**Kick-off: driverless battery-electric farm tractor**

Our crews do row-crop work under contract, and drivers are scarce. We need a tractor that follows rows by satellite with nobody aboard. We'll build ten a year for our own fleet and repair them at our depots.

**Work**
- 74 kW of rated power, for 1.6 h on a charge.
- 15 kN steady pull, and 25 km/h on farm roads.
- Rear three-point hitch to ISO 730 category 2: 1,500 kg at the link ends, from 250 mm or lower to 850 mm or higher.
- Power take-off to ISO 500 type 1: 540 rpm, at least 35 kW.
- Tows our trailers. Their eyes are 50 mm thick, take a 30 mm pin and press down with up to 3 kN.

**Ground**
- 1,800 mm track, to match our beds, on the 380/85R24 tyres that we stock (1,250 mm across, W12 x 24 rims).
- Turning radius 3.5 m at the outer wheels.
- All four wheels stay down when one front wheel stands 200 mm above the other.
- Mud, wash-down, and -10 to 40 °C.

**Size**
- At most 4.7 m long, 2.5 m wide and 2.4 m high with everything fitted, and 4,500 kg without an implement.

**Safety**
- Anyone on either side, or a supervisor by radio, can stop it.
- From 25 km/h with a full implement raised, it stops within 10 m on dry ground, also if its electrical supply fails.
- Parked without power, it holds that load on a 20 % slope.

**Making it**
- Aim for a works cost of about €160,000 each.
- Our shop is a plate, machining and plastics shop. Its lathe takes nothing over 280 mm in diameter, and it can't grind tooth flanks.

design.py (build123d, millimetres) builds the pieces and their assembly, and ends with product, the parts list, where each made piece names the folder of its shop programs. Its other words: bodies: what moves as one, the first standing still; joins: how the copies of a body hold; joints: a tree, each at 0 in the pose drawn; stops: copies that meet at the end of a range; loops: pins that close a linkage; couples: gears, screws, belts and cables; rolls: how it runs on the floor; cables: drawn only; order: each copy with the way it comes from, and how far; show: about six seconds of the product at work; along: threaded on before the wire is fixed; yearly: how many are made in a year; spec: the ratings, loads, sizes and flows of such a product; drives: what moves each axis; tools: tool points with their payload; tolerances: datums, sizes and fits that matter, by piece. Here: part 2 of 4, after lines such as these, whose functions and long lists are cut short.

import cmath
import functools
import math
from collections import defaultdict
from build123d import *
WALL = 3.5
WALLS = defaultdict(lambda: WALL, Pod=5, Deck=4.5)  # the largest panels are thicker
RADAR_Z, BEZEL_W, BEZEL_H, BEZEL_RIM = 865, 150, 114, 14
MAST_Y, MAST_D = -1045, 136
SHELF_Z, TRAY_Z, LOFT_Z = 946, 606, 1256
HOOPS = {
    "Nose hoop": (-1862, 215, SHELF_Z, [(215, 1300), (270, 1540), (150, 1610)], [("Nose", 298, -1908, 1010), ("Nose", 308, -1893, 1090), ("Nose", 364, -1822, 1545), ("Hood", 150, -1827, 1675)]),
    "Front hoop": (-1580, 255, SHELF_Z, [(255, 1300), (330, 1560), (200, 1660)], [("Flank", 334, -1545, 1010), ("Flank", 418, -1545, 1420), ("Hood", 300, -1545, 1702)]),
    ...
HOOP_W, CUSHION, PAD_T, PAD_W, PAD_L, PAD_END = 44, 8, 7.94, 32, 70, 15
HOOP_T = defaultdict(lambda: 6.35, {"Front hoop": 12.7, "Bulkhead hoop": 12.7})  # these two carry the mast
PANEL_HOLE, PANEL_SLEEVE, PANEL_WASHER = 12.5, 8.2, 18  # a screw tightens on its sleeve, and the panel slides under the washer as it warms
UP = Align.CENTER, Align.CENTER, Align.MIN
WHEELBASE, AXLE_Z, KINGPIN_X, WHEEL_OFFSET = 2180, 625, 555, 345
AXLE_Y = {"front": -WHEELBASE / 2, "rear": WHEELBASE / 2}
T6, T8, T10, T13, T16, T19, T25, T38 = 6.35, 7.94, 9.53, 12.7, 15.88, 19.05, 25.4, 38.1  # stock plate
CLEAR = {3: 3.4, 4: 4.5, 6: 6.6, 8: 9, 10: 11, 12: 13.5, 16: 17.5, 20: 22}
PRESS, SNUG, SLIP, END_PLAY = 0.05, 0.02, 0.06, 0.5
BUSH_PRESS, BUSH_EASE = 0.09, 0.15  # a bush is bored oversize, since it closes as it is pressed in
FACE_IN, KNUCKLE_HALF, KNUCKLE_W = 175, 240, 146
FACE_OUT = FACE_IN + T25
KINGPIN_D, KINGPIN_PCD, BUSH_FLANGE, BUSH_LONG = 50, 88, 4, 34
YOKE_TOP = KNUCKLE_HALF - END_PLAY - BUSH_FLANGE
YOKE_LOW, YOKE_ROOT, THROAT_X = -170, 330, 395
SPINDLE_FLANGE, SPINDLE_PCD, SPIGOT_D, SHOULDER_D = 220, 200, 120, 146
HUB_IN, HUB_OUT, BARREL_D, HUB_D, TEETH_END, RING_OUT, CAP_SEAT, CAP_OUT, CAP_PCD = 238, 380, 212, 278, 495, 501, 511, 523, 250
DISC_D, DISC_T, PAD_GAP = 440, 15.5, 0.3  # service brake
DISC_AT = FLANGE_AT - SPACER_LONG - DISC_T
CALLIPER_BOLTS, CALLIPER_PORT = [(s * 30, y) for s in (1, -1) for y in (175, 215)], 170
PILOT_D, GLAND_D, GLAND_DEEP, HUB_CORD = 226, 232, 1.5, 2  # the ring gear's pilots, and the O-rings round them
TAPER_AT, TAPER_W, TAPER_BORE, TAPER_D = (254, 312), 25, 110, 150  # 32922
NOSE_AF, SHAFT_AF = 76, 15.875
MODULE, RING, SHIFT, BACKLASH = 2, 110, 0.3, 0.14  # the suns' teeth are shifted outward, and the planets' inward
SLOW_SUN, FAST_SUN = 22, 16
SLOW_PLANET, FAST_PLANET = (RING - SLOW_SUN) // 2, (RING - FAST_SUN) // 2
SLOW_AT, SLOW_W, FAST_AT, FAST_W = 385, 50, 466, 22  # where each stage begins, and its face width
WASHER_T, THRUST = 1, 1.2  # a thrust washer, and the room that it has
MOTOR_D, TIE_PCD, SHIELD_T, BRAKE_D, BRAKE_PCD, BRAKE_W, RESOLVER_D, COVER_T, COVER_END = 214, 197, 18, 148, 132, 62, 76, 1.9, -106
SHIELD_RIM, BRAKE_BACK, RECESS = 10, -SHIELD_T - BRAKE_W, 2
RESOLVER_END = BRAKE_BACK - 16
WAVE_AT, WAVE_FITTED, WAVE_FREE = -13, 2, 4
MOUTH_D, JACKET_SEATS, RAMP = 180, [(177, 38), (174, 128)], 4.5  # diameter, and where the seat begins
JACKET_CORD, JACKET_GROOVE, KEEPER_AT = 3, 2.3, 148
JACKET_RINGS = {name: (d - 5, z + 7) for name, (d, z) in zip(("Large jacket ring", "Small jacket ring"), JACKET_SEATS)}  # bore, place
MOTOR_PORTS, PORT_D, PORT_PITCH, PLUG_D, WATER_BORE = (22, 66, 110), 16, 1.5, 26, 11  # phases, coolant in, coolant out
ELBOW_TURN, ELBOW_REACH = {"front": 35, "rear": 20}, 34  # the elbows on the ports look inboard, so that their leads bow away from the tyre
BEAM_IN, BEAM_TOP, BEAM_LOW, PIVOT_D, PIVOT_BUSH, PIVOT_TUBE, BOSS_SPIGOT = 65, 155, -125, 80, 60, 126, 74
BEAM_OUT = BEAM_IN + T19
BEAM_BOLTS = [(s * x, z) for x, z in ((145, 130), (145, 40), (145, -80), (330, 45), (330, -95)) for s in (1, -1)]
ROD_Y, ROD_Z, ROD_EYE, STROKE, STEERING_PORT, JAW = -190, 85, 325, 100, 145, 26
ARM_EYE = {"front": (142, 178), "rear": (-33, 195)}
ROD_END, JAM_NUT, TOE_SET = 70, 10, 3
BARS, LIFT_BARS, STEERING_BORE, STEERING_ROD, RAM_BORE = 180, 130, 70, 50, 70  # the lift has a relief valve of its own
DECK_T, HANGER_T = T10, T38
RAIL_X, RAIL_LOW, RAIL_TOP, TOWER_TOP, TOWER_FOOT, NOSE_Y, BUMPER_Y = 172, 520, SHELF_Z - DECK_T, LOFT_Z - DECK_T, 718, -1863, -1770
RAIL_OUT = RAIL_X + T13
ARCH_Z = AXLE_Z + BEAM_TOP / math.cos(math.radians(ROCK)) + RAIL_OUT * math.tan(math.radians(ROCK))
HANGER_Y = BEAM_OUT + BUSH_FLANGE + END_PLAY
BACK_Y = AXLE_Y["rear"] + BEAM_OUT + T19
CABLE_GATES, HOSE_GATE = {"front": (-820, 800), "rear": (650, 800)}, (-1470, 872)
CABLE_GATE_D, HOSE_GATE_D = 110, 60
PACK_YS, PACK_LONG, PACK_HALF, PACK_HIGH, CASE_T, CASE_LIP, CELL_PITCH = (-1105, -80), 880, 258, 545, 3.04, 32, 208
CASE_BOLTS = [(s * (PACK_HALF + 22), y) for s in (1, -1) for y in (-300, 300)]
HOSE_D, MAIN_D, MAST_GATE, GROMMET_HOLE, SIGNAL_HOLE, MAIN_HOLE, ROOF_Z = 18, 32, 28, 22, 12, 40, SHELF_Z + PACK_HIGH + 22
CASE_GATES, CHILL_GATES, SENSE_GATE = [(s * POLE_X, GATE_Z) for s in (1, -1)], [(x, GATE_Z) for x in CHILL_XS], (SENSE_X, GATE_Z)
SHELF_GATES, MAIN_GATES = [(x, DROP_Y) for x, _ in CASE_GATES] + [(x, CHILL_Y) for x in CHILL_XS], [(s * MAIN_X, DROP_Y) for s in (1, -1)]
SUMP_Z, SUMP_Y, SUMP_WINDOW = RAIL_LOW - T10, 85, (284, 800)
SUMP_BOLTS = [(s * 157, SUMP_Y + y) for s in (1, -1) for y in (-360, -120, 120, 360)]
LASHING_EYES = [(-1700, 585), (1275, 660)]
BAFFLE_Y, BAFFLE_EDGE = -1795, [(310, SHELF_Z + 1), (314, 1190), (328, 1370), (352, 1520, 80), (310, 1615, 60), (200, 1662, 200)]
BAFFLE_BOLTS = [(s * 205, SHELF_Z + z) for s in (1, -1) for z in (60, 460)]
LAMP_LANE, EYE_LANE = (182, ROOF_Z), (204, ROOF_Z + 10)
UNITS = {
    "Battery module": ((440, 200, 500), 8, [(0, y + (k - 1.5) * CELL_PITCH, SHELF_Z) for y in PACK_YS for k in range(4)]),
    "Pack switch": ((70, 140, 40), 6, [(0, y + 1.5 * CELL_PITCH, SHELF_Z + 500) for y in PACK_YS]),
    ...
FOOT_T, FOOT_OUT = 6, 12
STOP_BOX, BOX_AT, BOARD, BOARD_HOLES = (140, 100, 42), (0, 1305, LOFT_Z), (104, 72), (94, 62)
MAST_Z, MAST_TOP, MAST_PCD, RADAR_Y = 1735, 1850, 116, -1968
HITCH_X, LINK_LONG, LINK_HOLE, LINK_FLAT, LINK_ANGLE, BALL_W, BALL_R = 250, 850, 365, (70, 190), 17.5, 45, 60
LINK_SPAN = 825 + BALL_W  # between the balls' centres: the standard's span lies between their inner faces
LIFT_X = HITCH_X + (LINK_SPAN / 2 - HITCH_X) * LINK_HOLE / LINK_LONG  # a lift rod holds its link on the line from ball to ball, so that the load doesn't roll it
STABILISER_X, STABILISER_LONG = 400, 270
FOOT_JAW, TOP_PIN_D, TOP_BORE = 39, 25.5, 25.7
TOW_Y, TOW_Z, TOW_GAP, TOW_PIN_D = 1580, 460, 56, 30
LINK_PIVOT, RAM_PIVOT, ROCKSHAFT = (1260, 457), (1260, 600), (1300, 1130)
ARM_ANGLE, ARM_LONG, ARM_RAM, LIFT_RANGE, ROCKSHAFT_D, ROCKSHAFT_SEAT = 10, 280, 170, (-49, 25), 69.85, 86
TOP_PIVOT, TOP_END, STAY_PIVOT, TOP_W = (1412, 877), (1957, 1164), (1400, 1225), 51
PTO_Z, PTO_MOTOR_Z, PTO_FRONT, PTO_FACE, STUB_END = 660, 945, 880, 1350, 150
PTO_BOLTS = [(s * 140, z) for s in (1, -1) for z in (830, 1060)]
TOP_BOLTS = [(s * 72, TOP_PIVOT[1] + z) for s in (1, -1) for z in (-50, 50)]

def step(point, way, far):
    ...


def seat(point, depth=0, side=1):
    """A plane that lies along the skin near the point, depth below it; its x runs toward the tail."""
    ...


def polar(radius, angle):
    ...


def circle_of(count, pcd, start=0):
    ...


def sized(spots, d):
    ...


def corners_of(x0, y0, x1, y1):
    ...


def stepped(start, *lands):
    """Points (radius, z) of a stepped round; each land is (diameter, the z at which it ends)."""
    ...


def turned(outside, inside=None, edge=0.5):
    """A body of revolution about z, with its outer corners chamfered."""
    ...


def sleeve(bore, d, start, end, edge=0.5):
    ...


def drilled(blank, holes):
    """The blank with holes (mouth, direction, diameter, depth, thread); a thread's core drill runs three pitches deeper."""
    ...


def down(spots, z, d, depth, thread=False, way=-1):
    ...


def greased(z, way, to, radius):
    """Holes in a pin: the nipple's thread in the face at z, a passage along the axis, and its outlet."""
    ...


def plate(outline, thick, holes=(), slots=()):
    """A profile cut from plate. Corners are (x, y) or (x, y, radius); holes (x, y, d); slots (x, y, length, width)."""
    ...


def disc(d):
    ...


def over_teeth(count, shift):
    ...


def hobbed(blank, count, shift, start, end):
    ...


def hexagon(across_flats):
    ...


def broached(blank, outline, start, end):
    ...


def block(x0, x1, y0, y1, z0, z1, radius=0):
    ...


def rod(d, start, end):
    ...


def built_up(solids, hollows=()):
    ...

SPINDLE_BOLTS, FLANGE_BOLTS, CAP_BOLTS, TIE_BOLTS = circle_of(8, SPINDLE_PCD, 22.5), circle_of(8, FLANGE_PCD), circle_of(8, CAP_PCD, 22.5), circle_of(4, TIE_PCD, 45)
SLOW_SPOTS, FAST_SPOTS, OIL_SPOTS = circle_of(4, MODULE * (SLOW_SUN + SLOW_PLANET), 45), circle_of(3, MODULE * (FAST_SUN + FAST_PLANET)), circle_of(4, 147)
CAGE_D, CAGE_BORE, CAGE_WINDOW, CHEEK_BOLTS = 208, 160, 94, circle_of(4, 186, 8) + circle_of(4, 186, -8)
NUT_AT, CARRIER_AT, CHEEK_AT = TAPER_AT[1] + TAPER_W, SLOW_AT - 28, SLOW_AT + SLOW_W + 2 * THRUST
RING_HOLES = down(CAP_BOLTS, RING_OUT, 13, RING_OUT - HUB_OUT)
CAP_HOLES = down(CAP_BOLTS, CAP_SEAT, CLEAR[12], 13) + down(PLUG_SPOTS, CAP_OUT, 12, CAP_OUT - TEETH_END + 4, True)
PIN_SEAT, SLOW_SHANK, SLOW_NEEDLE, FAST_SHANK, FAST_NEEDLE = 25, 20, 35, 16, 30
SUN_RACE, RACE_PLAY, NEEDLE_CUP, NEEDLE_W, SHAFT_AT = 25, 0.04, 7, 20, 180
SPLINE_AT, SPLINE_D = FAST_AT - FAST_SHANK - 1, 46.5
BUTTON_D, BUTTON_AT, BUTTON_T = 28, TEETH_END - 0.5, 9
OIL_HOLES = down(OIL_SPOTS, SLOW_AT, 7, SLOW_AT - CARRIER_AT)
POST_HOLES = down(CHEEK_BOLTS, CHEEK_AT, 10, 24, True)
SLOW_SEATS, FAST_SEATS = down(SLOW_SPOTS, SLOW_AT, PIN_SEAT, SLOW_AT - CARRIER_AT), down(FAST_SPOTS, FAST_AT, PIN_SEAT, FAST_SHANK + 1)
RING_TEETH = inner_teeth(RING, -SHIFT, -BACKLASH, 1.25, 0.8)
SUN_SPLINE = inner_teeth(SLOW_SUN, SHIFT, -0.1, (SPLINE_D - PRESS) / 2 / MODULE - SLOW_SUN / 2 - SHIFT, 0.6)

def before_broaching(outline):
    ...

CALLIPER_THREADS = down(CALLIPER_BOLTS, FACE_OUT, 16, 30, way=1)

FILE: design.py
def make_calliper():
    """Four pistons of 44; they and the pads are drawn in one with the body"""
    near, far, rim = DISC_AT - PAD_GAP, DISC_AT + DISC_T + PAD_GAP, DISC_D / 2 + 3
    with BuildPart() as part:
        with BuildSketch(Plane.XZ.rotated((0, 0, 90 - 26))):
            Polygon((156, FACE_OUT), (rim + 22, FACE_OUT), (rim + 22, far + 16), (rim + 12, far + 26), (156, far + 26), (156, far), (rim, far), (rim, near), (156, near), align=None)
        revolve(axis=Axis.Z, revolution_arc=52)
    return drilled(part.part, CALLIPER_THREADS)


def ring_blank():
    return turned(stepped(HUB_OUT, (HUB_D, RING_OUT)),
                  stepped(HUB_OUT, (GLAND_D, HUB_OUT + GLAND_DEEP), (PILOT_D, SLOW_AT + 0.4), (before_broaching(RING_TEETH), TEETH_END), (PILOT_D, RING_OUT - GLAND_DEEP), (GLAND_D, RING_OUT)))


def make_ring_gear():
    return drilled(broached(ring_blank(), RING_TEETH, HUB_OUT, RING_OUT), RING_HOLES)


def cap_blank():
    crown = [(114, CAP_SEAT), (110, CAP_OUT - 5), (74, CAP_OUT - 5), (70, CAP_OUT)]
    return turned(stepped(TEETH_END + 0.5, (PILOT_D - SLIP, RING_OUT), (HUB_D, CAP_SEAT)) + crown, stepped(TEETH_END + 0.5, (BUTTON_D, BUTTON_AT + BUTTON_T), (0, CAP_OUT)))


def make_hub_cap():
    return drilled(cap_blank(), CAP_HOLES)


def make_thrust_pad():
    return turned(stepped(BUTTON_AT, (BUTTON_D + PRESS, BUTTON_AT + BUTTON_T)))


def reaction_blank():
    return turned(stepped(CARRIER_AT, (CAGE_D, CHEEK_AT)), stepped(CARRIER_AT, (NOSE_AF - 0.4, SLOW_AT), (CAGE_BORE, CHEEK_AT)))


def make_reaction_carrier():
    """A cup with a window for each planet; the posts between the windows carry the cheek."""
    return drilled(broached(reaction_blank(), hexagon(NOSE_AF), CARRIER_AT, SLOW_AT), down(SLOW_SPOTS, CHEEK_AT, CAGE_WINDOW, CHEEK_AT - SLOW_AT) + SLOW_SEATS + OIL_HOLES + POST_HOLES)


def make_carrier_cheek():
    return plate(disc(CAGE_D), T10, [(0, 0, 56)] + sized(SLOW_SPOTS, PIN_SEAT) + sized(CHEEK_BOLTS, CLEAR[10]))


def carrier_blank():
    return sleeve(before_broaching(SUN_SPLINE), 166, SPLINE_AT, FAST_AT)


def make_planet_carrier():
    return drilled(broached(carrier_blank(), SUN_SPLINE, SPLINE_AT, FAST_AT), FAST_SEATS)


# The ground lands of the planets' pins: diameter, from, to
SLOW_LANDS = [(PIN_SEAT + PRESS, -SLOW_SHANK, 0), (SLOW_NEEDLE - RACE_PLAY, 0, CHEEK_AT - SLOW_AT), (PIN_SEAT - RACE_PLAY, CHEEK_AT - SLOW_AT, CHEEK_AT - SLOW_AT + 9)]
FAST_LANDS = [(PIN_SEAT + PRESS, -FAST_SHANK, 0), (FAST_NEEDLE - RACE_PLAY, 0, FAST_W + 2 * THRUST)]


def planet_pin(lands, stock=0):
    """A slow pin is held at both ends and shut in by its shoulders; a fast one has a head."""
    head = [(FAST_NEEDLE + 17, lands[-1][2] + 3.5)] * (lands is FAST_LANDS)
    return turned(stepped(lands[0][1], *((d + stock, end) for d, _, end in lands), *head))


def make_slow_planet_pin():
    return planet_pin(SLOW_LANDS)


def make_fast_planet_pin():
    return planet_pin(FAST_LANDS)


def planet_bore(needle):
    return needle + NEEDLE_CUP - SNUG


def planet_blank(count, needle, width, stock=0):
    return sleeve(planet_bore(needle) - 2 * stock, over_teeth(count, -SHIFT), -stock, width + stock)


# The flanks of the gears stay as hobbed and hardened, without grinding
def make_slow_planet():
    return hobbed(planet_blank(SLOW_PLANET, SLOW_NEEDLE, SLOW_W), SLOW_PLANET, -SHIFT, 0, SLOW_W)


def make_fast_planet():
    return hobbed(planet_blank(FAST_PLANET, FAST_NEEDLE, FAST_W), FAST_PLANET, -SHIFT, 0, FAST_W)


SUN_LAND = SUN_RACE - RACE_PLAY, SLOW_AT - 11.5, SLOW_AT + THRUST


def slow_sun_blank(stock=0):
    """Its outer end is turned down to a spline, which fits the planet carrier on its tips."""
    d, start, end = SUN_LAND
    return turned(stepped(start, (d + stock, end), (over_teeth(SLOW_SUN, SHIFT), SPLINE_AT), (SPLINE_D + stock, FAST_AT)), stepped(start, (20, FAST_AT)))


def make_slow_sun():
    return hobbed(slow_sun_blank(), SLOW_SUN, SHIFT, SLOW_AT, FAST_AT)


FAST_SUN_ENDS = FAST_AT + THRUST, BUTTON_AT - 0.3
QUILL_END = FAST_SUN_ENDS[1] - 0.2


def fast_sun_blank(stock=0):
    return sleeve(15.5, over_teeth(FAST_SUN, SHIFT), FAST_SUN_ENDS[0] - stock, FAST_SUN_ENDS[1] + stock)


def make_fast_sun():
    return broached(hobbed(fast_sun_blank(), FAST_SUN, SHIFT, FAST_AT, RING_OUT), hexagon(SHAFT_AF - SNUG), FAST_AT, RING_OUT)


def make_drive_shaft():
    with BuildPart() as part:
        with BuildSketch(Plane.XY.offset(SHAFT_AT)):
            RegularPolygon(SHAFT_AF / 2, 6, major_radius=False)
        extrude(amount=QUILL_END - SHAFT_AT)
    return part.part


THRUST_WASHERS = {"Slow planet washer": (SLOW_NEEDLE, 52), "Fast planet washer": (FAST_NEEDLE, 47), "Slow sun washer": (SUN_RACE, 42), "Fast sun washer": (20, 35)}


def make_thrust_washer(bore, d):
    return sleeve(bore + 0.1, d, 0, WASHER_T, 0.1)


def make_taper_cone():
    return turned([(64, 0), (66, 3), (68.4, TAPER_W - 4), (64, TAPER_W)], stepped(0, (TAPER_BORE, TAPER_W)), 1)


def make_taper_cup():
    return turned(stepped(0, (TAPER_D, 20)), [(66.05, 0), (66.05, 3), (68.32, 20)], 1)


def make_needle_bearing(bore, width):
    return sleeve(bore, bore + NEEDLE_CUP, 0, width)


def make_hub_seal():
    return turned(stepped(0, (160.04, 12)), stepped(0, (150, 9), (124.6, 12)))


def make_o_ring(bore, cord):
    with BuildPart() as part:
        Torus((bore + cord) / 2, cord / 2)
    return part.part


def make_plug_washer():
    return sleeve(12.2, 18, 0, 1.5, 0.1)


def make_hub_nut():
    return built_up([sleeve(105, 140, 0, 18, 3)], [Rot(0, 0, 90 * k) * block(65, 72, -6, 6, 0, 18) for k in range(4)])


# ---- Wheel motor
BRAKE_BOLTS, RESOLVER_BOLTS = circle_of(3, BRAKE_PCD, 90), [(33, 0), (-33, 0)]
TIE_HOLES = down(TIE_BOLTS, FACE_IN, CLEAR[8], 88) + down(TIE_BOLTS, 0, CLEAR[8], 88, way=1)
PORT_HOLES = [((0, MOTOR_D / 2, z), (0, -1, 0), PORT_D, 24, PORT_PITCH) for z in MOTOR_PORTS] + [((0, MOTOR_D / 2, KEEPER_AT), (0, -1, 0), 8, 24, True)]
END_SHIELD_HOLES = down(TIE_BOLTS, -SHIELD_RIM, CLEAR[8], SHIELD_RIM, way=1) + down(BRAKE_BOLTS, -SHIELD_T, 6, 15, True, 1)
COVER_HOLES = down(TIE_BOLTS, -SHIELD_RIM, CLEAR[8], COVER_T)


def housing_blank():
    wider = [MOUTH_D] + [d for d, _ in JACKET_SEATS]
    ramps = [p for before, (d, z) in zip(wider, JACKET_SEATS) for p in ((before / 2, z - RAMP), (d / 2, z))]
    return turned(stepped(0, (MOTOR_D, FACE_IN - 1), (SHOULDER_D - 1, FACE_IN)), [(MOUTH_D / 2, 0), *ramps, (wider[-1] / 2, 158), *stepped(158, (SPIGOT_D, FACE_IN))])


def make_motor_housing():
    return drilled(housing_blank(), TIE_HOLES + PORT_HOLES)


def end_shield_blank():
    """A recess centres the brake; the bearing slides in its seat, against a wave spring."""
    back = -SHIELD_T - RECESS
    return turned(stepped(back, (160, -SHIELD_RIM), (MOTOR_D, 0), (MOUTH_D - SLIP, 5)), stepped(back, (BRAKE_D + SLIP, -SHIELD_T), (50, WAVE_AT), (62.04, 5)))


def make_end_shield():
    return drilled(end_shield_blank(), END_SHIELD_HOLES)


def cover_line():
    with BuildLine(mode=Mode.PRIVATE) as line:
        FilletPolyline((8, COVER_END), (80, COVER_END), (83, -SHIELD_RIM), (MOTOR_D / 2 + 2, -SHIELD_RIM), radius=[12, 5])
    return line.wire()


def make_brake_cover():
    with BuildPart() as part:
        with BuildSketch(Plane.XZ):
            with BuildLine():
                add(cover_line())
                offset(amount=COVER_T, side=Side.RIGHT)
            make_face()
        revolve(axis=Axis.Z)
    return drilled(part.part, COVER_HOLES)


BEARING_SEAT = 30.015  # m5, for the 6206 bearings
ROTOR_SEATS = [(25, BRAKE_BACK, -12), (BEARING_SEAT, -12, 5), (40, 22, 138), (BEARING_SEAT, FACE_IN - 6, SHAFT_AT + 20)]
BRAKE_KEY, RESOLVER_KEY = (8, 8.5, -41, -27), (4, 7, RESOLVER_END - 3, BRAKE_BACK - 5)  # width, floor, and the centres of the two ends


def rotor_shaft_blank(stock=0):
    brake, back, rotor, front = ((d + stock, end) for d, _, end in ROTOR_SEATS)
    return turned(stepped(RESOLVER_END, (17 - SLIP, BRAKE_BACK), brake, back, (37, 22), rotor, (46, 148), (37, FACE_IN - 6), front), stepped(RESOLVER_END, (0, SHAFT_AT - 4), (15.5, SHAFT_AT + 20)))


def key(width, floor, start, end):
    """A parallel key to DIN 6885 A, on the +y side of a shaft."""
    with BuildPart() as part:
        with BuildSketch(Plane.ZX.offset(floor)):
            SlotCenterPoint(((start + end) / 2, 0), (end, 0), width)
        extrude(amount=7)
    return part.part


def make_rotor_shaft():
    return built_up([broached(rotor_shaft_blank(), hexagon(SHAFT_AF - SNUG), SHAFT_AT, SHAFT_AT + 20)], [key(*BRAKE_KEY), key(*RESOLVER_KEY)])


def make_brake_key():
    return key(*BRAKE_KEY)


def make_stator():
    """Sold in an aluminium cooling jacket, whose helical channel the housing closes; it is drawn as one wide groove"""
    first, second = (((d + PRESS, z - 2), (d - 2 * JACKET_GROOVE, z + 2), (d + PRESS, end)) for (d, _), (_, z), end in zip(JACKET_SEATS, JACKET_RINGS.values(), (54, 158)))
    jacket = turned(stepped(8, (150, JACKET_SEATS[0][1]), *first, (162, JACKET_SEATS[1][1]), *second), stepped(8, (118, 28), (111, 138), (118, 158)))
    return drilled(jacket, [((0, MOTOR_D / 2, KEEPER_AT), (0, -1, 0), 8.2, 25, False)])


def make_rotor():
    return sleeve(40 - PRESS, 109, 28, 138)


def make_bearing_inner_ring():
    """With its balls, drawn as one ring"""
    return built_up([sleeve(30, 45.9, 0, 16), Pos(0, 0, 8) * Solid.make_torus(23, 4.76)])


def make_bearing_outer_ring():
    return built_up([sleeve(46, 62, 0, 16)], [Pos(0, 0, 8) * Solid.make_torus(23, 4.82)])


def make_wave_spring():
    """Drawn as a plain ring of its fitted height"""
    return sleeve(53, 61.6, 0, WAVE_FITTED, 0.1)


def make_motor_seal():
    return turned(stepped(0, (47.04, 7)), stepped(0, (29.6, 2.5), (42, 7)))


def make_brake():
    back = BRAKE_BACK - RECESS
    body = turned(stepped(back, (88, BRAKE_BACK), (BRAKE_D, -SHIELD_T)), stepped(back, (RESOLVER_D + 0.04, BRAKE_BACK), (46, -32), (118, -22), (60, -SHIELD_T)))
    return drilled(body, down(BRAKE_BOLTS, BRAKE_BACK, CLEAR[6], BRAKE_W, way=1) + down(RESOLVER_BOLTS, BRAKE_BACK, 4, 12, way=1))


def make_brake_disc():
    half = BRAKE_KEY[0] / 2
    return broached(turned(stepped(-50, (42, -31.7), (115, -22.3), (42, -12)), stepped(-50, (25 - SNUG, -12))), corners_of(-half, 0, half, 15.8), -50, -12)


def make_resolver():
    body = turned(stepped(RESOLVER_END, (52, BRAKE_BACK - 4), (RESOLVER_D, BRAKE_BACK)), stepped(RESOLVER_END, (33, BRAKE_BACK)))
    return drilled(body, down(RESOLVER_BOLTS, BRAKE_BACK, CLEAR[4], 4))


def make_resolver_rotor():
    """Its tab lies in the shaft's keyway."""
    width, floor, _, end = RESOLVER_KEY
    return built_up([sleeve(17, 32, RESOLVER_END, BRAKE_BACK), block(SNUG - width / 2, width / 2 - SNUG, floor + 0.2, 10, RESOLVER_END, end)])


def make_elbow(thread, d, bore=0):
    """A right-angle plug or hose union; it leaves along +x."""
    knee, mouth = (0, 0, d / 2 + 6), (ELBOW_REACH, 0, d / 2 + 6)
    passage = [rod(bore + 0.5, (0, 0, -12), step(knee, (0, 0, 1), bore / 2 + 1)), rod(bore, knee, mouth)] if bore else []
    return built_up([turned(stepped(-12, (thread, 0), (d + 4, d + 10))), rod(d, knee, mouth)], passage)


def make_grease_nipple():
    return built_up([turned(stepped(-5.5, (8, 0), (5, 6), (6.5, 10))), plate(hexagon(9), 3)])


# ---- Knuckle, beam and steering
KINGPIN_BOLTS, SENSOR_BOLTS, PIVOT_BOLTS = circle_of(4, KINGPIN_PCD, 45), [(0, 46), (0, -46)], circle_of(4, 112, 45)
KINGPIN_LONG = T25 + END_PLAY + BUSH_FLANGE + T38 - 2
KINGPIN_HOLES = down(KINGPIN_BOLTS, 14, CLEAR[12], 14)
PIVOT_HOLES, PIVOT_LONG = down(PIVOT_BOLTS, 12, CLEAR[12], 12), 2 * (HANGER_Y + HANGER_T)
KINGPIN_NIPPLE, KINGPIN_WAYS = greased(14, -1, -T25 - 18, KINGPIN_D / 2)
PIVOT_NIPPLES, PIVOT_WAYS = (a + b for a, b in zip(greased(12, -1, -HANGER_T - PIVOT_BUSH / 2, PIVOT_D / 2), greased(-PIVOT_LONG, 1, HANGER_T + PIVOT_BUSH / 2 - PIVOT_LONG, PIVOT_D / 2)))
ARM_ROOT, TUBE_WAIST = (96, 170), BEAM_OUT - PIVOT_BUSH - 2


def make_knuckle_face():
    half = [(KNUCKLE_W / 2, -KNUCKLE_HALF), (170, -120, 30), (170, 130, 20), (KNUCKLE_W / 2, KNUCKLE_HALF)]
    return plate(half + [(-x, *rest) for x, *rest in half[::-1]], T25, [(0, 0, SHOULDER_D + 1), (0, CALLIPER_PORT, 18)] + sized(CALLIPER_BOLTS, CLEAR[16]) + sized(SPINDLE_BOLTS, 16) + sized(TIE_BOLTS, 8))


def make_knuckle_lug():
    w = KNUCKLE_W / 2
    return plate([(FACE_OUT, -w), (FACE_OUT, w), (-w, w, w - 3), (-w, -w, w - 3)], T25, [(0, 0, KINGPIN_D)] + sized(KINGPIN_BOLTS, 12))


def make_knuckle_gusset():
    return plate([(12, 0), (96, 0), (96, 14), (14, 110), (0, 110), (0, 12)], T13)


def make_front_steering_arm():
    x, y = ARM_EYE["front"]
    return plate([(FACE_IN, ARM_ROOT[0]), (FACE_IN, y + 32, 24), (x - 32, y + 32, 30), (x - 32, ARM_ROOT[0], 20)], T16, [(x, y, 25)])


def make_rear_steering_arm():
    x, y = ARM_EYE["rear"]
    return plate([*((FACE_IN, edge) for edge in ARM_ROOT), (70, y + 30, 60), (x - 30, y + 30, 29), (x - 30, y - 26, 29), (125, ARM_ROOT[0], 20)], T16, [(x, y, 25)])


def kingpin_blank():
    return turned(stepped(-KINGPIN_LONG, (KINGPIN_D - SLIP, 0), (116, 14)), stepped(-KINGPIN_LONG, (16, 6 - KINGPIN_LONG), (0, 14)))


def make_kingpin():
    return drilled(kingpin_blank(), KINGPIN_HOLES + KINGPIN_NIPPLE + KINGPIN_WAYS)


def flanged_bush(bore, long):
    return turned(stepped(-long, (bore + 10 + BUSH_PRESS, 0), (bore + 36, BUSH_FLANGE)), stepped(-long, (bore + BUSH_EASE, BUSH_FLANGE)))


def make_kingpin_bush():
    return flanged_bush(KINGPIN_D, BUSH_LONG)


def make_pivot_bush():
    return flanged_bush(PIVOT_D, PIVOT_BUSH)


def pivot_tube(stock=0):
    bore = PIVOT_D + 10 - stock
    return turned(stepped(-BEAM_OUT, (PIVOT_TUBE, BEAM_OUT)), stepped(-BEAM_OUT, (bore, -TUBE_WAIST), (PIVOT_D + 4, TUBE_WAIST), (bore, BEAM_OUT)), 1)


def make_pivot_tube():
    return pivot_tube()


def pivot_blank():
    return turned(stepped(-PIVOT_LONG, (PIVOT_D - 0.2, 0), (138, 12)), edge=1)


def make_pivot_pin():
    return drilled(pivot_blank(), PIVOT_HOLES + PIVOT_NIPPLES + PIVOT_WAYS)


def make_beam_side():
    half = [(230, BEAM_LOW, 60), (YOKE_ROOT, YOKE_LOW), (455, YOKE_LOW), (455, YOKE_LOW + T38 + 4), (THROAT_X + 10, -90, 40), (THROAT_X + 10, 130, 40),
            (470, YOKE_TOP - T38 - 4), (470, YOKE_TOP - 10), (YOKE_ROOT, YOKE_TOP - 10), (240, BEAM_TOP, 60)]
    return plate(half + [(-x, *rest) for x, *rest in half[::-1]], T19, [(0, 0, PIVOT_TUBE + 0.4)] + sized(BEAM_BOLTS, 16))


def make_beam_chord():
    return plate(corners_of(T13 - THROAT_X, -BEAM_IN, THROAT_X - T13, BEAM_IN), T13, [(0, 0, 14)])


def make_beam_end():
    return plate(corners_of(-BEAM_IN, YOKE_LOW + T38, BEAM_IN, YOKE_TOP - T38), T13)


def yoke(holes):
    return plate([(YOKE_ROOT - KINGPIN_X, -BEAM_IN), (BEAM_IN, -BEAM_IN, 63), (BEAM_IN, BEAM_IN, 63), (YOKE_ROOT - KINGPIN_X, BEAM_IN)], T38, holes)


def make_upper_yoke():
    return yoke([(0, 0, KINGPIN_D + 10)] + sized(SENSOR_BOLTS, 6))


def make_lower_yoke():
    return yoke([(0, 0, BOSS_SPIGOT + 2)])


BOSS_LONG = YOKE_TOP + YOKE_LOW + T38


def thrust_boss(stock=0):
    """Bored through, so that one mandrel and one hone pass it and the upper yoke."""
    return turned(stepped(-BOSS_LONG, (BOSS_SPIGOT, T38 - BOSS_LONG), (112, 0)), stepped(-BOSS_LONG, (KINGPIN_D + 10 - stock, 0)))


def make_thrust_boss():
    return thrust_boss()


def make_core_plug():
    return turned(stepped(-10, (KINGPIN_D + 10 + BUSH_PRESS, 0)), stepped(-10, (KINGPIN_D + 7, -1.5), (0, 0)))


def make_angle_sensor():
    return drilled(built_up([block(-20, 20, -56, 56, 0, 6, 12), rod(38, (0, 0, 0), (0, 0, 20))]), down(SENSOR_BOLTS, 6, CLEAR[6], 6))


def make_steering_barrel():
    feet = [block(s * 120, s * 170, -36, -ROD_Y - BEAM_OUT, -62, 62) for s in (1, -1)]
    hollows = [rod(STEERING_BORE, (-STROKE - 20, 0, 0), (STROKE + 20, 0, 0)), rod(STEERING_ROD + 0.1, (-171, 0, 0), (171, 0, 0))]
    for s in (1, -1):  # the ports lie in the end caps, beyond the piston's travel
        hollows += [rod(9, (s * STEERING_PORT, -42, 0), (s * STEERING_PORT, -26.5, 0)), rod(7, (s * STEERING_PORT, -30.5, 0), (s * STROKE, -30.5, 0))]
    return built_up([rod(STEERING_BORE + 12, (-170, 0, 0), (170, 0, 0)), *feet], hollows + [rod(CLEAR[16], (x, -41, z - ROD_Z), (x, 110, z - ROD_Z)) for x, z in BEAM_BOLTS[:4]])


def clevis(throat, jaw=JAW, bore=25):
    """A fork about the z axis that opens toward -x."""
    half, w = jaw / 2 + T16, bore + 1
    with BuildPart() as part:
        add(Pos(0, 0, -half) * plate([(throat + 14, -w), (throat + 14, w), (-w, w, bore), (-w, -w, bore)], 2 * half, [(0, 0, bore)]))
        add(block(-2 * w, throat, -2 * w, 2 * w, -jaw / 2, jaw / 2), mode=Mode.SUBTRACT)
    return part.part


def make_steering_rod():
    return built_up([rod(STEERING_ROD, (50 - ROD_EYE, 0, 0), (ROD_EYE - 50, 0, 0)), rod(STEERING_BORE - 0.1, (-20, 0, 0), (20, 0, 0)), Pos(-ROD_EYE, 0, 0) * clevis(38), Pos(ROD_EYE, 0, 0) * Rot(0, 0, 180) * clevis(38)])


def make_rod_end():
    return built_up([sleeve(25, 60, -12.7, 12.7, 3), block(24, 46, -13, 13, -10, 10), rod(32, (42, 0, 0), (ROD_END, 0, 0))], [rod(20, (44, 0, 0), (ROD_END, 0, 0))])


PIN_THREAD, RELIEF, RELIEF_D = 27, 5, 16.4
TIE_NECK = RELIEF + TOE_SET + JAM_NUT  # the toe is set by half turns of a rod end, which a thin nut then locks
TIE_HALF, TIE_THREAD = {axle: round(math.hypot(KINGPIN_X + out - ROD_EYE, ahead + ROD_Y) / 2) - ROD_END - TIE_NECK for axle, (out, ahead) in ARM_EYE.items()}, TIE_NECK + 23


def relieved(blank, *starts):
    """With a relief groove at the root of each M20 thread."""
    return built_up([blank], [sleeve(RELIEF_D, 21, z, z + RELIEF, 0.25) for z in starts])


def tie_rod_blank(axle):
    half = TIE_HALF[axle]
    return turned(stepped(-half - TIE_THREAD, (20, -half), (28, half), (20, half + TIE_THREAD)), edge=1)


def tie_rod(axle):
    return relieved(tie_rod_blank(axle), -TIE_HALF[axle] - RELIEF, TIE_HALF[axle])


def make_front_tie_rod():
    return tie_rod("front")


def make_rear_tie_rod():
    return tie_rod("rear")


def pin_blank(d, grip):
    return turned(stepped(-grip - PIN_THREAD, (20, -grip), (d - SLIP, 0), (37, 8)), edge=1)


def pin(d, grip):
    """A headed pin whose nut seats on its shoulder."""
    return relieved(pin_blank(d, grip), -grip - RELIEF)


CLEVIS_GRIP, FOOT_GRIP, LINK_GRIP, TOP_GRIP = (gap + 2 * T16 for gap in (JAW, FOOT_JAW, BALL_W + 1, TOP_W + 1))
TOW_GRIP = TOW_GAP + 2 * T25


def make_clevis_pin():
    return pin(25, CLEVIS_GRIP)


def make_foot_pin():
    return pin(25, FOOT_GRIP)


def make_link_pin():
    return pin(28, LINK_GRIP)


def make_top_pin():
    return pin(TOP_PIN_D, TOP_GRIP)


def make_tow_pin():
    return pin(TOW_PIN_D, TOW_GRIP)


# ---- Frame
def feet_of(unit):
    """Screw places of a bought unit: beyond its two narrow ends, in pairs if it is wide."""
    w, d, _ = UNITS[unit][0]
    beside = (min(w, d) / 2 - 25, 25 - min(w, d) / 2) if min(w, d) > 200 else (0,)
    return [(s * (max(w, d) / 2 + FOOT_OUT), b)[::1 if w > d else -1] for s in (1, -1) for b in beside]


FOOT_BOLTS = [(-18, 19), (18, -19)]
BOX_BOLTS = [(s * (STOP_BOX[0] / 2 + 9), 0) for s in (1, -1)]


def deck_holes(z, side=0):
    """The tapped holes for all that stands at that height."""
    holes = [(x + a, y + b, size) for unit, (_, size, places) in UNITS.items() for x, y, level in places if level == z for a, b in feet_of(unit)]
    holes += [(s * x + a, y + b, 8) for y, x, level, *_ in HOOPS.values() if level == z for s in (1, -1) for a, b in FOOT_BOLTS]
    holes += [(x, middle + y, 8) for middle in PACK_YS for x, y in CASE_BOLTS if z == SHELF_Z] + [(x, BOX_AT[1] + y, 6) for x, y in BOX_BOLTS if z == LOFT_Z]
    return [h for h in holes if h[0] * side >= 0]


def make_rail():
    front, rear = AXLE_Y.values()
    outline = [(NOSE_Y, RAIL_TOP), (NOSE_Y, 700), (BUMPER_Y, 700), (BUMPER_Y, RAIL_LOW), (front - 330, RAIL_LOW), (front - 260, ARCH_Z, 40), (front + 130, ARCH_Z, 20), (front + 160, RAIL_LOW),
               (rear - 250, RAIL_LOW), (rear - 232, AXLE_Z + BEAM_TOP, 60), (BACK_Y, AXLE_Z + BEAM_TOP), (BACK_Y, RAIL_LOW), (1290, RAIL_LOW), (1370, 720, 60), (1370, TOWER_TOP), (900, TOWER_TOP), (TOWER_FOOT + 100, RAIL_TOP + 85, 150), (TOWER_FOOT, RAIL_TOP + DECK_T), (TOWER_FOOT, RAIL_TOP)]
    holes = sized(CABLE_GATES.values(), CABLE_GATE_D) + sized(LASHING_EYES, 50) + [(*HOSE_GATE, HOSE_GATE_D), (*ROCKSHAFT, ROCKSHAFT_SEAT + 0.3)]
    holes += sized([(ROCKSHAFT[0] + y, ROCKSHAFT[1] + z) for y, z in ROCKSHAFT_BOLTS], 10)
    return plate(outline, T13, holes, [(20, 860, 390, 100)])


def make_crossmember():
    return plate(corners_of(-RAIL_X, RAIL_LOW, RAIL_X, RAIL_TOP), T13, slots=[(0, 750, 250, 280)])


def make_front_plate():
    return plate(corners_of(-RAIL_OUT, RAIL_LOW, RAIL_OUT, 700), T19)


HANGER_TOOLING = [(s * x, z) for s in (1, -1) for x, z in ((62, AXLE_Z), (40, 760), (120, 890))]


def make_pivot_hanger():
    half = [(80, AXLE_Z - 80, 60), (80, 815, 20), (RAIL_X, 840), (RAIL_X, RAIL_TOP)]
    return plate(half + [(-x, *rest) for x, *rest in half[::-1]], HANGER_T, [(0, AXLE_Z, PIVOT_D)] + sized([(x, AXLE_Z + z) for x, z in PIVOT_BOLTS], 12) + sized(HANGER_TOOLING, 7))


def make_axle_plate():
    half = [(435, 400, 10), (435, 515, 10), (385, 560, 30), (385, 700, 30), (305, AXLE_Z + BEAM_TOP)]
    return plate(half + [(-x, *rest) for x, *rest in half[::-1]], T19, sized([(x, AXLE_Z + z) for x, z in BEAM_BOLTS], CLEAR[16]))


def make_tow_jaw():
    return plate([(-80, BACK_Y), (80, BACK_Y), (42, TOW_Y + 42, 40), (-42, TOW_Y + 42, 40)], T25, [(0, TOW_Y, TOW_PIN_D + 1)])


def make_rear_plate():
    return plate(corners_of(-RAIL_X, 795, RAIL_X, TOWER_TOP), T19, [(0, PTO_MOTOR_Z, 243)] + sized(PTO_BOLTS, 16))


def make_shelf():
    """The fan draws its air up through one slot, and blows it down through the other."""
    half = [(80, RADAR_Y), (255, -1895, 10), (295, -1790, 60), (295, 858, 15), (RAIL_OUT + 0.5, 858), (RAIL_OUT + 0.5, TOWER_FOOT - 0.5), (RAIL_X - 0.5, TOWER_FOOT - 0.5), (RAIL_X - 0.5, 742)]
    holes = deck_holes(SHELF_Z) + sized(SHELF_GATES, GROMMET_HOLE) + sized(MAIN_GATES, MAIN_HOLE)
    return plate(half + [(-x, *rest) for x, *rest in half[::-1]], DECK_T, holes, [(0, y, 330, 100) for y in (-1860, -1668)])


def make_belly_plate():
    with BuildSketch() as frame:
        Polygon(*corners_of(-RAIL_X - 5, -690, RAIL_X + 5, 730), align=None)
        with Locations((0, SUMP_Y)):
            RectangleRounded(*SUMP_WINDOW, 12, mode=Mode.SUBTRACT)
    return plate(frame.sketch, T10, sized(SUMP_BOLTS, 8) + sized([(0, -500), (0, 620)], 30))


def make_cooling_tray():
    half = SUMP_WINDOW[1] / 2 + 15
    return plate([(*p, 12) for p in corners_of(-RAIL_X, SUMP_Y - half, RAIL_X, SUMP_Y + half)], DECK_T, deck_holes(SUMP_Z) + sized(SUMP_BOLTS, CLEAR[8]) + [(0, -290, 30)])


def make_loft():
    half = [(280, 900, 15), (280, 1135, 15), (200, 1180, 30), (200, 1370, 15)]
    return plate(half + [(-x, *rest) for x, *rest in half[::-1]], DECK_T, deck_holes(LOFT_Z))


def tray(side):
    outline = [(RAIL_OUT, -210), (685, -210, 15), (722, -185, 20), (790, -40, 60), (790, 245, 15), (RAIL_OUT, 245)]
    return plate([(side * x, *rest) for x, *rest in outline[::side]], DECK_T, deck_holes(TRAY_Z, side))


def make_left_tray():
    return tray(1)


def make_right_tray():
    return tray(-1)


def make_outrigger():
    return plate([(RAIL_OUT, RAIL_LOW), (620, 580), (620, TRAY_Z - DECK_T), (RAIL_OUT, TRAY_Z - DECK_T)], T13)


RADAR_BOLTS = [(s * 40, RADAR_Z) for s in (1, -1)]


def make_radar_plate():
    return plate([(-65, RADAR_Z - 40, 10), (65, RADAR_Z - 40, 10), (65, RAIL_TOP), (-65, RAIL_TOP)], T6, sized(RADAR_BOLTS, CLEAR[6]) + [(0, RADAR_Z, 24)])


BAFFLE_GATES = [(s * x, z) for x, z in (LAMP_LANE, EYE_LANE) for s in (1, -1)]


def make_baffle():
    outline = BAFFLE_EDGE + [(-x, *rest) for x, *rest in BAFFLE_EDGE[::-1]]
    return plate(outline, CASE_T, sized(BAFFLE_BOLTS, CLEAR[6]) + sized(BAFFLE_GATES, SIGNAL_HOLE), [(0, SHELF_Z + 260, 400, 480)])


# ---- Hoops that carry the shell
def pad_seat(hoop, carried, point, side=1):
    """The top of a pad, over its tapped hole; x runs toward the hoop."""
    on = seat(point, WALLS[carried] + CUSHION, side)
    return Plane(on.origin, on.x_dir * math.copysign(1, HOOPS[hoop][0] - on.origin.Y), on.z_dir)

def hoop(name):
    y, span, level, knees, mounts = HOOPS[name]
    line = [(span, level + T6), *knees, (-knees[-1][0], knees[-1][1])]
    with BuildSketch() as half:
        for a, b in zip(line, line[1:]):
            SlotCenterPoint(tuple((Vector(a) + Vector(b)) / 2), b, HOOP_W)
        for carried, *point in mounts:
            pad = pad_seat(name, carried, point).offset(-PAD_T)
            facing = Vector(pad.z_dir.X, pad.z_dir.Z)
            reach = min(pad.z_dir.Y * (pad.origin.Y - y + s * HOOP_T[name] / 2) for s in (1, -1)) / facing.length
            tip = Vector(pad.origin.X, pad.origin.Z) + facing.normalized() * reach
            neck = tip - facing.normalized() * 22
            root = Wire.make_polygon(line, close=False).closest_points(neck)[0]
            with Locations(Location(tip, math.degrees(math.atan2(facing.Y, facing.X)))):
                Rectangle(26, PAD_W - 8, align=(Align.MAX, Align.CENTER))
            SlotCenterPoint(tuple((neck + root) / 2), tuple(neck), 30)
        with Locations((span, level + T6)):
            Rectangle(120, 60, align=(Align.CENTER, Align.MAX), mode=Mode.SUBTRACT)
        split(bisect_by=Plane.YZ)
        mirror(about=Plane.YZ)
    return plate(half.sketch, HOOP_T[name])


def make_nose_hoop():
    return hoop("Nose hoop")


def make_front_hoop():
    return hoop("Front hoop")


def make_bulkhead_hoop():
    return hoop("Bulkhead hoop")


def make_pod_hoop():
    return hoop("Pod hoop")


def make_waist_hoop():
    return hoop("Waist hoop")


def make_deck_hoop():
    return hoop("Deck hoop")


def make_tail_hoop():
    return hoop("Tail hoop")


def make_hoop_foot():
    return plate([(*p, 6) for p in corners_of(-34, -30, 34, 30)], T6, sized(FOOT_BOLTS, CLEAR[8]))


def make_shell_pad():
    return plate([(*p, 6) for p in corners_of(-PAD_END, -PAD_W / 2, PAD_L - PAD_END, PAD_W / 2)], PAD_T, [(0, 0, 6)])


def make_cushion():
    top = CUSHION + WALL - 0.2
    return turned(stepped(0, (30, CUSHION), (PANEL_SLEEVE, top)), stepped(0, (6.3, top)), 0.2)


MAST_BOLTS, CAMERA_BOLTS = circle_of(4, MAST_PCD, 45), circle_of(3, 72, 90)
MAST_HOLES = down(MAST_BOLTS, MAST_Z, 8, 18, True, 1) + down(CAMERA_BOLTS, MAST_TOP, CLEAR[6], 8)


def make_spine():
    (y0, *_, knees0, _), (y1, *_, knees1, _) = HOOPS["Front hoop"], HOOPS["Bulkhead hoop"]
    y0, y1, z0, z1, top = y0 + HOOP_T["Front hoop"] / 2, y1 - HOOP_T["Bulkhead hoop"] / 2, knees0[-1][1], knees1[-1][1], MAST_Z - T6
    return plate([(y0, z0 - 18), (MAST_Y, top - 70), (y1, z1 - 18), (y1, z1 + 18), (MAST_Y + 75, top), (MAST_Y - 75, top), (y0, z0 + 18)], T10)


def make_mast_plate():
    return plate(disc(142), T6, sized(MAST_BOLTS, CLEAR[8]) + [(MAST_GATE, 0, GROMMET_HOLE)])


def mast_blank():
    return turned(stepped(MAST_Z, (MAST_D, MAST_TOP)), stepped(MAST_Z, (96, MAST_TOP - 8), (40, MAST_TOP)), 2)


def make_mast():
    return drilled(mast_blank(), MAST_HOLES)


def make_camera_base():
    return drilled(turned(stepped(0, (114, 88), (96, 99.5)), stepped(0, (0, 60), (60.1, 99.5)), 4), down(CAMERA_BOLTS, 0, 6, 14, way=1))


def make_camera_head():
    with BuildPart() as part:
        with Locations((0, 0, 100)):
            Cylinder(MAST_D / 2, 130, align=UP)
        fillet(part.edges().sort_by(Axis.Z)[-1], 34)
        fillet(part.edges().sort_by(Axis.Z)[0], 18)
        add(rod(60, (0, 0, 60.2), (0, 0, 100)))
        add(block(-32, 32, -80, -56, 128, 160), mode=Mode.SUBTRACT)
    return part.part


# ---- Battery cases, guard and stop box
def folded(line, thick, long):
    """Sheet bent along its middle line, with an inner radius of one and a half thicknesses."""
    with BuildPart() as part:
        with BuildSketch():
            with BuildLine():
                FilletPolyline(*line, radius=2 * thick)
            trace(line_width=thick)
        extrude(amount=long / 2, both=True)
    return part.part


CASE_LINE = [(PACK_HALF + CASE_T + CASE_LIP, CASE_T / 2), (PACK_HALF + CASE_T / 2, CASE_T / 2), (PACK_HALF + CASE_T / 2, PACK_HIGH - CASE_T / 2), (PACK_HALF + CASE_T + CASE_LIP, PACK_HIGH - CASE_T / 2)]
CASE_HOLES = [((x, level, y), (0, way, 0), d, CASE_T, False) for x, y in CASE_BOLTS if x > 0 for level, way, d in ((0, 1, CLEAR[8]), (PACK_HIGH, -1, 8.7))]
GUARD_HALF, GUARD_HIGH, GUARD_LONG, GUARD_BOLTS = 145, 125, STUB_END - 2, (-52, -5)  # the master shield of ISO 500
GUARD_LINE = [(s * (GUARD_HALF + CASE_T / 2), z) for s in (-1, 1) for z in (-70, GUARD_HIGH + CASE_T / 2)[::-s]]
GUARD_HOLES = [((s * (GUARD_HALF + CASE_T), z, GUARD_LONG / 2 - 12), (-s, 0, 0), CLEAR[8], CASE_T, False) for s in (1, -1) for z in GUARD_BOLTS]


def make_case_side():
    return drilled(folded(CASE_LINE, CASE_T, PACK_LONG), CASE_HOLES)


def make_case_end():
    return plate(corners_of(-PACK_HALF, 0, PACK_HALF, PACK_HIGH), CASE_T, sized(CASE_GATES + CHILL_GATES, GROMMET_HOLE) + [(*SENSE_GATE, SIGNAL_HOLE)])


def make_case_lid():
    x = CASE_LINE[0][0]
    return plate([(*p, 8) for p in corners_of(-x, -PACK_LONG / 2, x, PACK_LONG / 2)], CASE_T, sized(CASE_BOLTS, CLEAR[6]))


def make_shaft_guard():
    return drilled(folded(GUARD_LINE, CASE_T, GUARD_LONG), GUARD_HOLES)


BOARD_SPOTS = corners_of(-BOARD_HOLES[0] / 2, -BOARD_HOLES[1] / 2, BOARD_HOLES[0] / 2, BOARD_HOLES[1] / 2)
LID_SPOTS = corners_of(6 - STOP_BOX[0] / 2, 6 - STOP_BOX[1] / 2, STOP_BOX[0] / 2 - 6, STOP_BOX[1] / 2 - 6)
BOARD_Z, BOX_GATES = 12, (-33, -12, 12, 33)


def make_stop_box():
    w, d, h = STOP_BOX
    with BuildPart() as part:
        add(block(-w / 2, w / 2, -d / 2, d / 2, 0, h, 6))
        add(block(3 - w / 2, w / 2 - 3, 3 - d / 2, d / 2 - 3, 3, h, 3), mode=Mode.SUBTRACT)
        add([rod(10, (x, y, 0), (x, y, h)) for x, y in LID_SPOTS] + [rod(7, (x, y, 0), (x, y, BOARD_Z)) for x, y in BOARD_SPOTS] + [block(x - 10, x + 10, -12, 12, 0, FOOT_T) for x, _ in BOX_BOLTS])
    gates = [((x, -d / 2, BOARD_Z + 7), (0, 1, 0), SIGNAL_HOLE, 4, False) for x in BOX_GATES]
    return drilled(part.part, down(LID_SPOTS, h, 2.3, 10) + down(BOARD_SPOTS, BOARD_Z, 2.3, 9.5) + down(BOX_BOLTS, FOOT_T, CLEAR[6], FOOT_T) + gates)


def make_stop_box_lid():
    w, d, _ = STOP_BOX
    return plate([(*p, 6) for p in corners_of(-w / 2, -d / 2, w / 2, d / 2)], CASE_T, sized(LID_SPOTS, CLEAR[3]))


def make_stop_board():
    return plate(corners_of(-BOARD[0] / 2, -BOARD[1] / 2, BOARD[0] / 2, BOARD[1] / 2), 1.6, sized(BOARD_SPOTS, 3.2))


# ---- Hitch
def reach_of(pivot, length, angle):
    return step(pivot, polar(1, angle), length)


ROCKSHAFT_BOLTS = circle_of(4, 112, 45)
COLLAR_D, COLLAR_T = 134, 14
COLLAR_NIPPLE = COLLAR_D / 2, 0, COLLAR_T / 2
ROCKSHAFT_HOLES = down(ROCKSHAFT_BOLTS, COLLAR_T, CLEAR[10], COLLAR_T) + [(COLLAR_NIPPLE, (-1, 0, 0), 8, 8, 1), (COLLAR_NIPPLE, (-1, 0, 0), 7, 34, False)]
RAM_TOP, ROD_TOP, ROD_FOOT = reach_of(ROCKSHAFT, ARM_RAM, ARM_ANGLE), reach_of(ROCKSHAFT, ARM_LONG, ARM_ANGLE), reach_of(LINK_PIVOT, LINK_HOLE, LINK_ANGLE)
RAM_LONG = math.dist(RAM_PIVOT, RAM_TOP)
RAM_RANGE = [math.dist(RAM_PIVOT, reach_of(ROCKSHAFT, ARM_RAM, ARM_ANGLE + a)) - RAM_LONG for a in LIFT_RANGE]
HUB_X, HEXAGON_X, SHAFT_END, ARM_HUB_D, ARM_AF, RUN_OUT = 210, 260, 360, 100, 60.6, 9.525
THROAT, CRANK_ANGLES, CRANK_R, LINK_BAR = 96, (25, 35), 80, (T38, 76.2)
LINK_STEPS = LIFT_X - HITCH_X, LINK_SPAN / 2 - HITCH_X
CRANK_RUNS = [far / math.tan(math.radians(angle)) for far, angle in zip((LINK_STEPS[0], LINK_STEPS[1] - LINK_STEPS[0]), CRANK_ANGLES)]
FLAT_FROM, FLAT_TO = LINK_HOLE - LINK_FLAT[0], LINK_HOLE + LINK_FLAT[1]  # the second crank lies behind the steered tyre
LINK_LINE = [(BALL_R, 0), (FLAT_FROM - CRANK_RUNS[0], 0), (FLAT_FROM, LINK_STEPS[0]), (FLAT_TO, LINK_STEPS[0]), (FLAT_TO + CRANK_RUNS[1], LINK_STEPS[1]), (LINK_LONG - BALL_R, LINK_STEPS[1])]
LINK_HOLES = [((LINK_HOLE, LINK_STEPS[0] - LINK_BAR[0] / 2, 0), (0, 1, 0), 25, LINK_BAR[0], False)]
END_HOLES = [hole for s in (1, -1) for hole in down([(0, 0)], s * SHAFT_END, 12, 30, True, -s)]
ARM_SOCKET = hexagon(ARM_AF + SLIP)


def cheek(bore):
    """About its pin."""
    root = BACK_Y - LINK_PIVOT[0]
    return plate([(root, -52), (45, -45, 42), (45, 45, 42), (root, 52)], T16, [(0, 0, bore + 0.2)])


def make_link_cheek():
    return cheek(28)


def make_stabiliser_cheek():
    return cheek(25)


def make_lower_link():
    with BuildPart() as part:
        with BuildLine() as path:
            FilletPolyline(*LINK_LINE, radius=CRANK_R)
        with BuildSketch(Plane.YZ.offset(BALL_R)):
            Rectangle(*LINK_BAR)
        sweep(path=path.wire())
    return drilled(part.part, LINK_HOLES)


def make_stabiliser_lug():
    """It stands on the outer face of the link's first crank."""
    x, y = STABILISER_LONG, STABILISER_X - HITCH_X
    near, far = (reach_of(reach_of(LINK_LINE[2], -back, CRANK_ANGLES[0]), LINK_BAR[0] / 2, CRANK_ANGLES[0] + 90) for back in (125, 19))
    return plate([near, far, (x + 30, y - 22, 20), (x + 30, y + 28, 27), (x - 20, y + 28, 27)], T16, [(x, y, 25)])


def make_ball_end():
    """The ball tilts 14 degrees each way; it is drawn fast in its eye"""
    half = T25 / 2
    eye = Pos(0, 0, -half) * plate([(BALL_R, -38), (BALL_R, 38), (-38, 38, 37), (-38, -38, 37)], 2 * half)
    return built_up([eye, turned([(18, -BALL_W / 2), (25, -half), (25, half), (18, BALL_W / 2)])], [rod(28.7, (0, 0, -30), (0, 0, 30))])


def make_stabiliser():
    """A ball at each end. Its cross pin locks the link for row work and the road, and in its slot lets it sway 5 degrees; drawn locked."""
    eye, long = turned(stepped(-12.7, (40, -9), (58, 9), (40, 12.7)), stepped(-12.7, (25.2, 12.7)), 2), STABILISER_LONG
    return built_up([eye, Pos(long, 0, 0) * Rot(90, 0, 0) * eye, block(20, 62, -16, 16, -8, 8), block(long - 105, long - 20, -8, 8, -16, 16), rod(42, (56, 0, 0), (145, 0, 0)), rod(36, (145, 0, 0), (long - 98, 0, 0)),
                     rod(16, (110, -30, 0), (110, 30, 0)), rod(24, (110, 22, 0), (110, 34, 0))])


def make_rockshaft():
    """A hexagon at each end carries the torque; its flats run out on the cutter's radius."""
    with BuildPart() as part:
        Cylinder(ROCKSHAFT_D / 2, 2 * SHAFT_END)
        for k in range(6):
            with BuildSketch(Plane.XZ.rotated((0, 0, 60 * k))):
                for s in (1, -1):
                    SlotCenterPoint((ARM_AF / 2 + RUN_OUT, s * SHAFT_END), (ARM_AF / 2 + RUN_OUT, s * HEXAGON_X), 2 * RUN_OUT)
            extrude(amount=ROCKSHAFT_D / 2, both=True, mode=Mode.SUBTRACT)
    return drilled(part.part, END_HOLES)


def make_end_washer():
    return plate(disc(88), T6, [(0, 0, CLEAR[12])])


def rockshaft_bush_blank():
    end = HUB_X - RAIL_OUT - END_PLAY
    return turned(stepped(-T13, (ROCKSHAFT_SEAT, 0), (COLLAR_D, COLLAR_T), (90, end)), stepped(-T13, (ROCKSHAFT_D + 0.2, end)))


def make_rockshaft_bush():
    return drilled(rockshaft_bush_blank(), ROCKSHAFT_HOLES)


def arm_hub_blank():
    return turned(stepped(HUB_X, (ARM_HUB_D, SHAFT_END)), stepped(HUB_X, (ROCKSHAFT_D + 0.65, HEXAGON_X + 1), (ARM_AF - 0.4, SHAFT_END)), 1)


def make_arm_hub():
    return broached(arm_hub_blank(), ARM_SOCKET, HUB_X, SHAFT_END)


def make_lift_arm():
    tip = ARM_LONG - BALL_R
    return plate([(-70, -70, 66), (38, -70, 50), (72, -38, 20), (tip, -38), (tip, 38), (-70, 80, 66)], T25, [(0, 0, ARM_HUB_D + 0.4), (ARM_RAM, 0, 25)])


def make_lift_rod():
    """Two forks on a right-hand and a left-hand screw: the sleeve levels the hitch, and a nut locks it. Drawn in one, at mid length"""
    long, neck = math.dist(ROD_TOP, ROD_FOOT), THROAT + 14
    on_axis = lambda start, across_flats, high: Plane.YZ.offset(start) * plate(hexagon(across_flats), high)
    return built_up([clevis(THROAT, BALL_W + 1, 28), Pos(long, 0, 0) * Rot(0, 0, 180) * clevis(THROAT, FOOT_JAW), rod(27, (neck - 2, 0, 0), (long - neck + 2, 0, 0)),
                     rod(44, (neck + 50, 0, 0), (long - neck - 35, 0, 0)), on_axis(neck + 36, 41, 14), on_axis(long / 2 - 20, 46, 40)])


BORE_AT, RAM_PORT, RAM_PLUG = 96, 82, 120  # from the barrel's eye: the foot of the bore, the port beneath it, and the transducer's plug
PISTON_AT = BORE_AT + 1 - RAM_RANGE[0]


def make_lift_barrel():
    top = PISTON_AT + 25 + RAM_RANGE[1]
    passage = [rod(9, (RAM_PORT, 0, -15), (RAM_PORT, 0, -43)), rod(8, (RAM_PORT, 0, -20), (BORE_AT + 1, 0, -20))]
    return built_up([sleeve(28.2, 64, -BALL_W / 2, BALL_W / 2), block(20, 72, -24, 24, -20, 20), rod(84, (70, 0, 0), (top + 26, 0, 0))],
                    [rod(RAM_BORE, (BORE_AT, 0, 0), (top, 0, 0)), rod(40.1, (top, 0, 0), (top + 27, 0, 0)), *passage])


def make_lift_piston():
    return built_up([rod(69.9, (PISTON_AT, 0, 0), (PISTON_AT + 24, 0, 0)), rod(40, (PISTON_AT, 0, 0), (RAM_LONG - THROAT - 4, 0, 0)), Pos(RAM_LONG, 0, 0) * Rot(0, 0, 180) * clevis(THROAT)])


def make_top_link():
    long = math.dist(TOP_PIVOT, TOP_END)
    ball = turned([(18, -TOP_W / 2), (25, -13), (33, -11), (33, 11), (25, 13), (18, TOP_W / 2)], stepped(-TOP_W / 2, (TOP_BORE, TOP_W / 2)))
    return built_up([ball, Pos(long, 0, 0) * ball, rod(21, (26, 0, 0), (long - 26, 0, 0)), rod(27, (45, 0, 0), (long - 45, 0, 0)), rod(38, (100, 0, 0), (long - 150, 0, 0))])


def make_top_link_base():
    return plate([(*p, 15) for p in corners_of(-98, TOP_PIVOT[1] - 76, 98, TOP_PIVOT[1] + 76)], T16, sized(TOP_BOLTS, CLEAR[16]))


def make_top_link_lug():
    y, z = TOP_PIVOT
    return plate([(PTO_FACE + T16, z - 62), (y + 34, z - 32, 28), (y + 34, z + 32, 28), (PTO_FACE + T16, z + 62)], T16, [(y, z, TOP_BORE)])


def make_stay():
    long = math.dist(STAY_PIVOT, TOP_END)
    return plate([(-16, -13, 8), (long - 60, -10), (long - 20, -25, 20), (long + 25, -25, 22), (long + 25, 25, 22), (long - 20, 25, 20), (long - 60, 10), (-16, 13, 8)], T8, [(0, 0, CLEAR[10]), (long, 0, 25.2)])


def make_stay_lug():
    y, z = STAY_PIVOT
    return plate([(1330, TOWER_TOP), (1330, z), (y + 20, z - 26, 12), (y + 20, TOWER_TOP, 12)], T13, [(y, z, 10)])


PTO_THREADS = [((x, PTO_FACE, z), (0, -1, 0), 16, 24, False) for x, z in TOP_BOLTS] + [((s * GUARD_HALF, PTO_FACE + 14, PTO_Z + z), (-s, 0, 0), 8, 20, False) for s in (1, -1) for z in GUARD_BOLTS]


def make_take_off_drive():
    face = BACK_Y + T19
    body = built_up([rod(240, (0, PTO_FRONT, PTO_MOTOR_Z), (0, face, PTO_MOTOR_Z)), block(-160, 160, face, face + 16, 805, 1085), block(-110, 110, face, PTO_FACE, 580, 1075, 10), block(-GUARD_HALF, GUARD_HALF, PTO_FACE - 10, PTO_FACE + 28, 585, 745)],
                    [rod(45.1, (0, PTO_FACE - 40, PTO_Z), (0, PTO_FACE + 30, PTO_Z))])
    return drilled(body, PTO_THREADS + [((x, face, z), (0, 1, 0), CLEAR[16], 16, False) for x, z in PTO_BOLTS])


def make_take_off_shaft():
    """Six splines, 35 across, with the groove for the yoke's locking pin."""
    splines = [Rot(0, 0, 60 * k) * block(-16.9, 16.9, -4.3, 4.3, 30, STUB_END - 2) for k in range(3)]
    return built_up([turned(stepped(-39.8, (45, STUB_END - 80), (28.9, STUB_END))), *splines], [Pos(0, 0, STUB_END - 38) * Solid.make_torus(29.4 / 2 + 6.8, 6.8)])
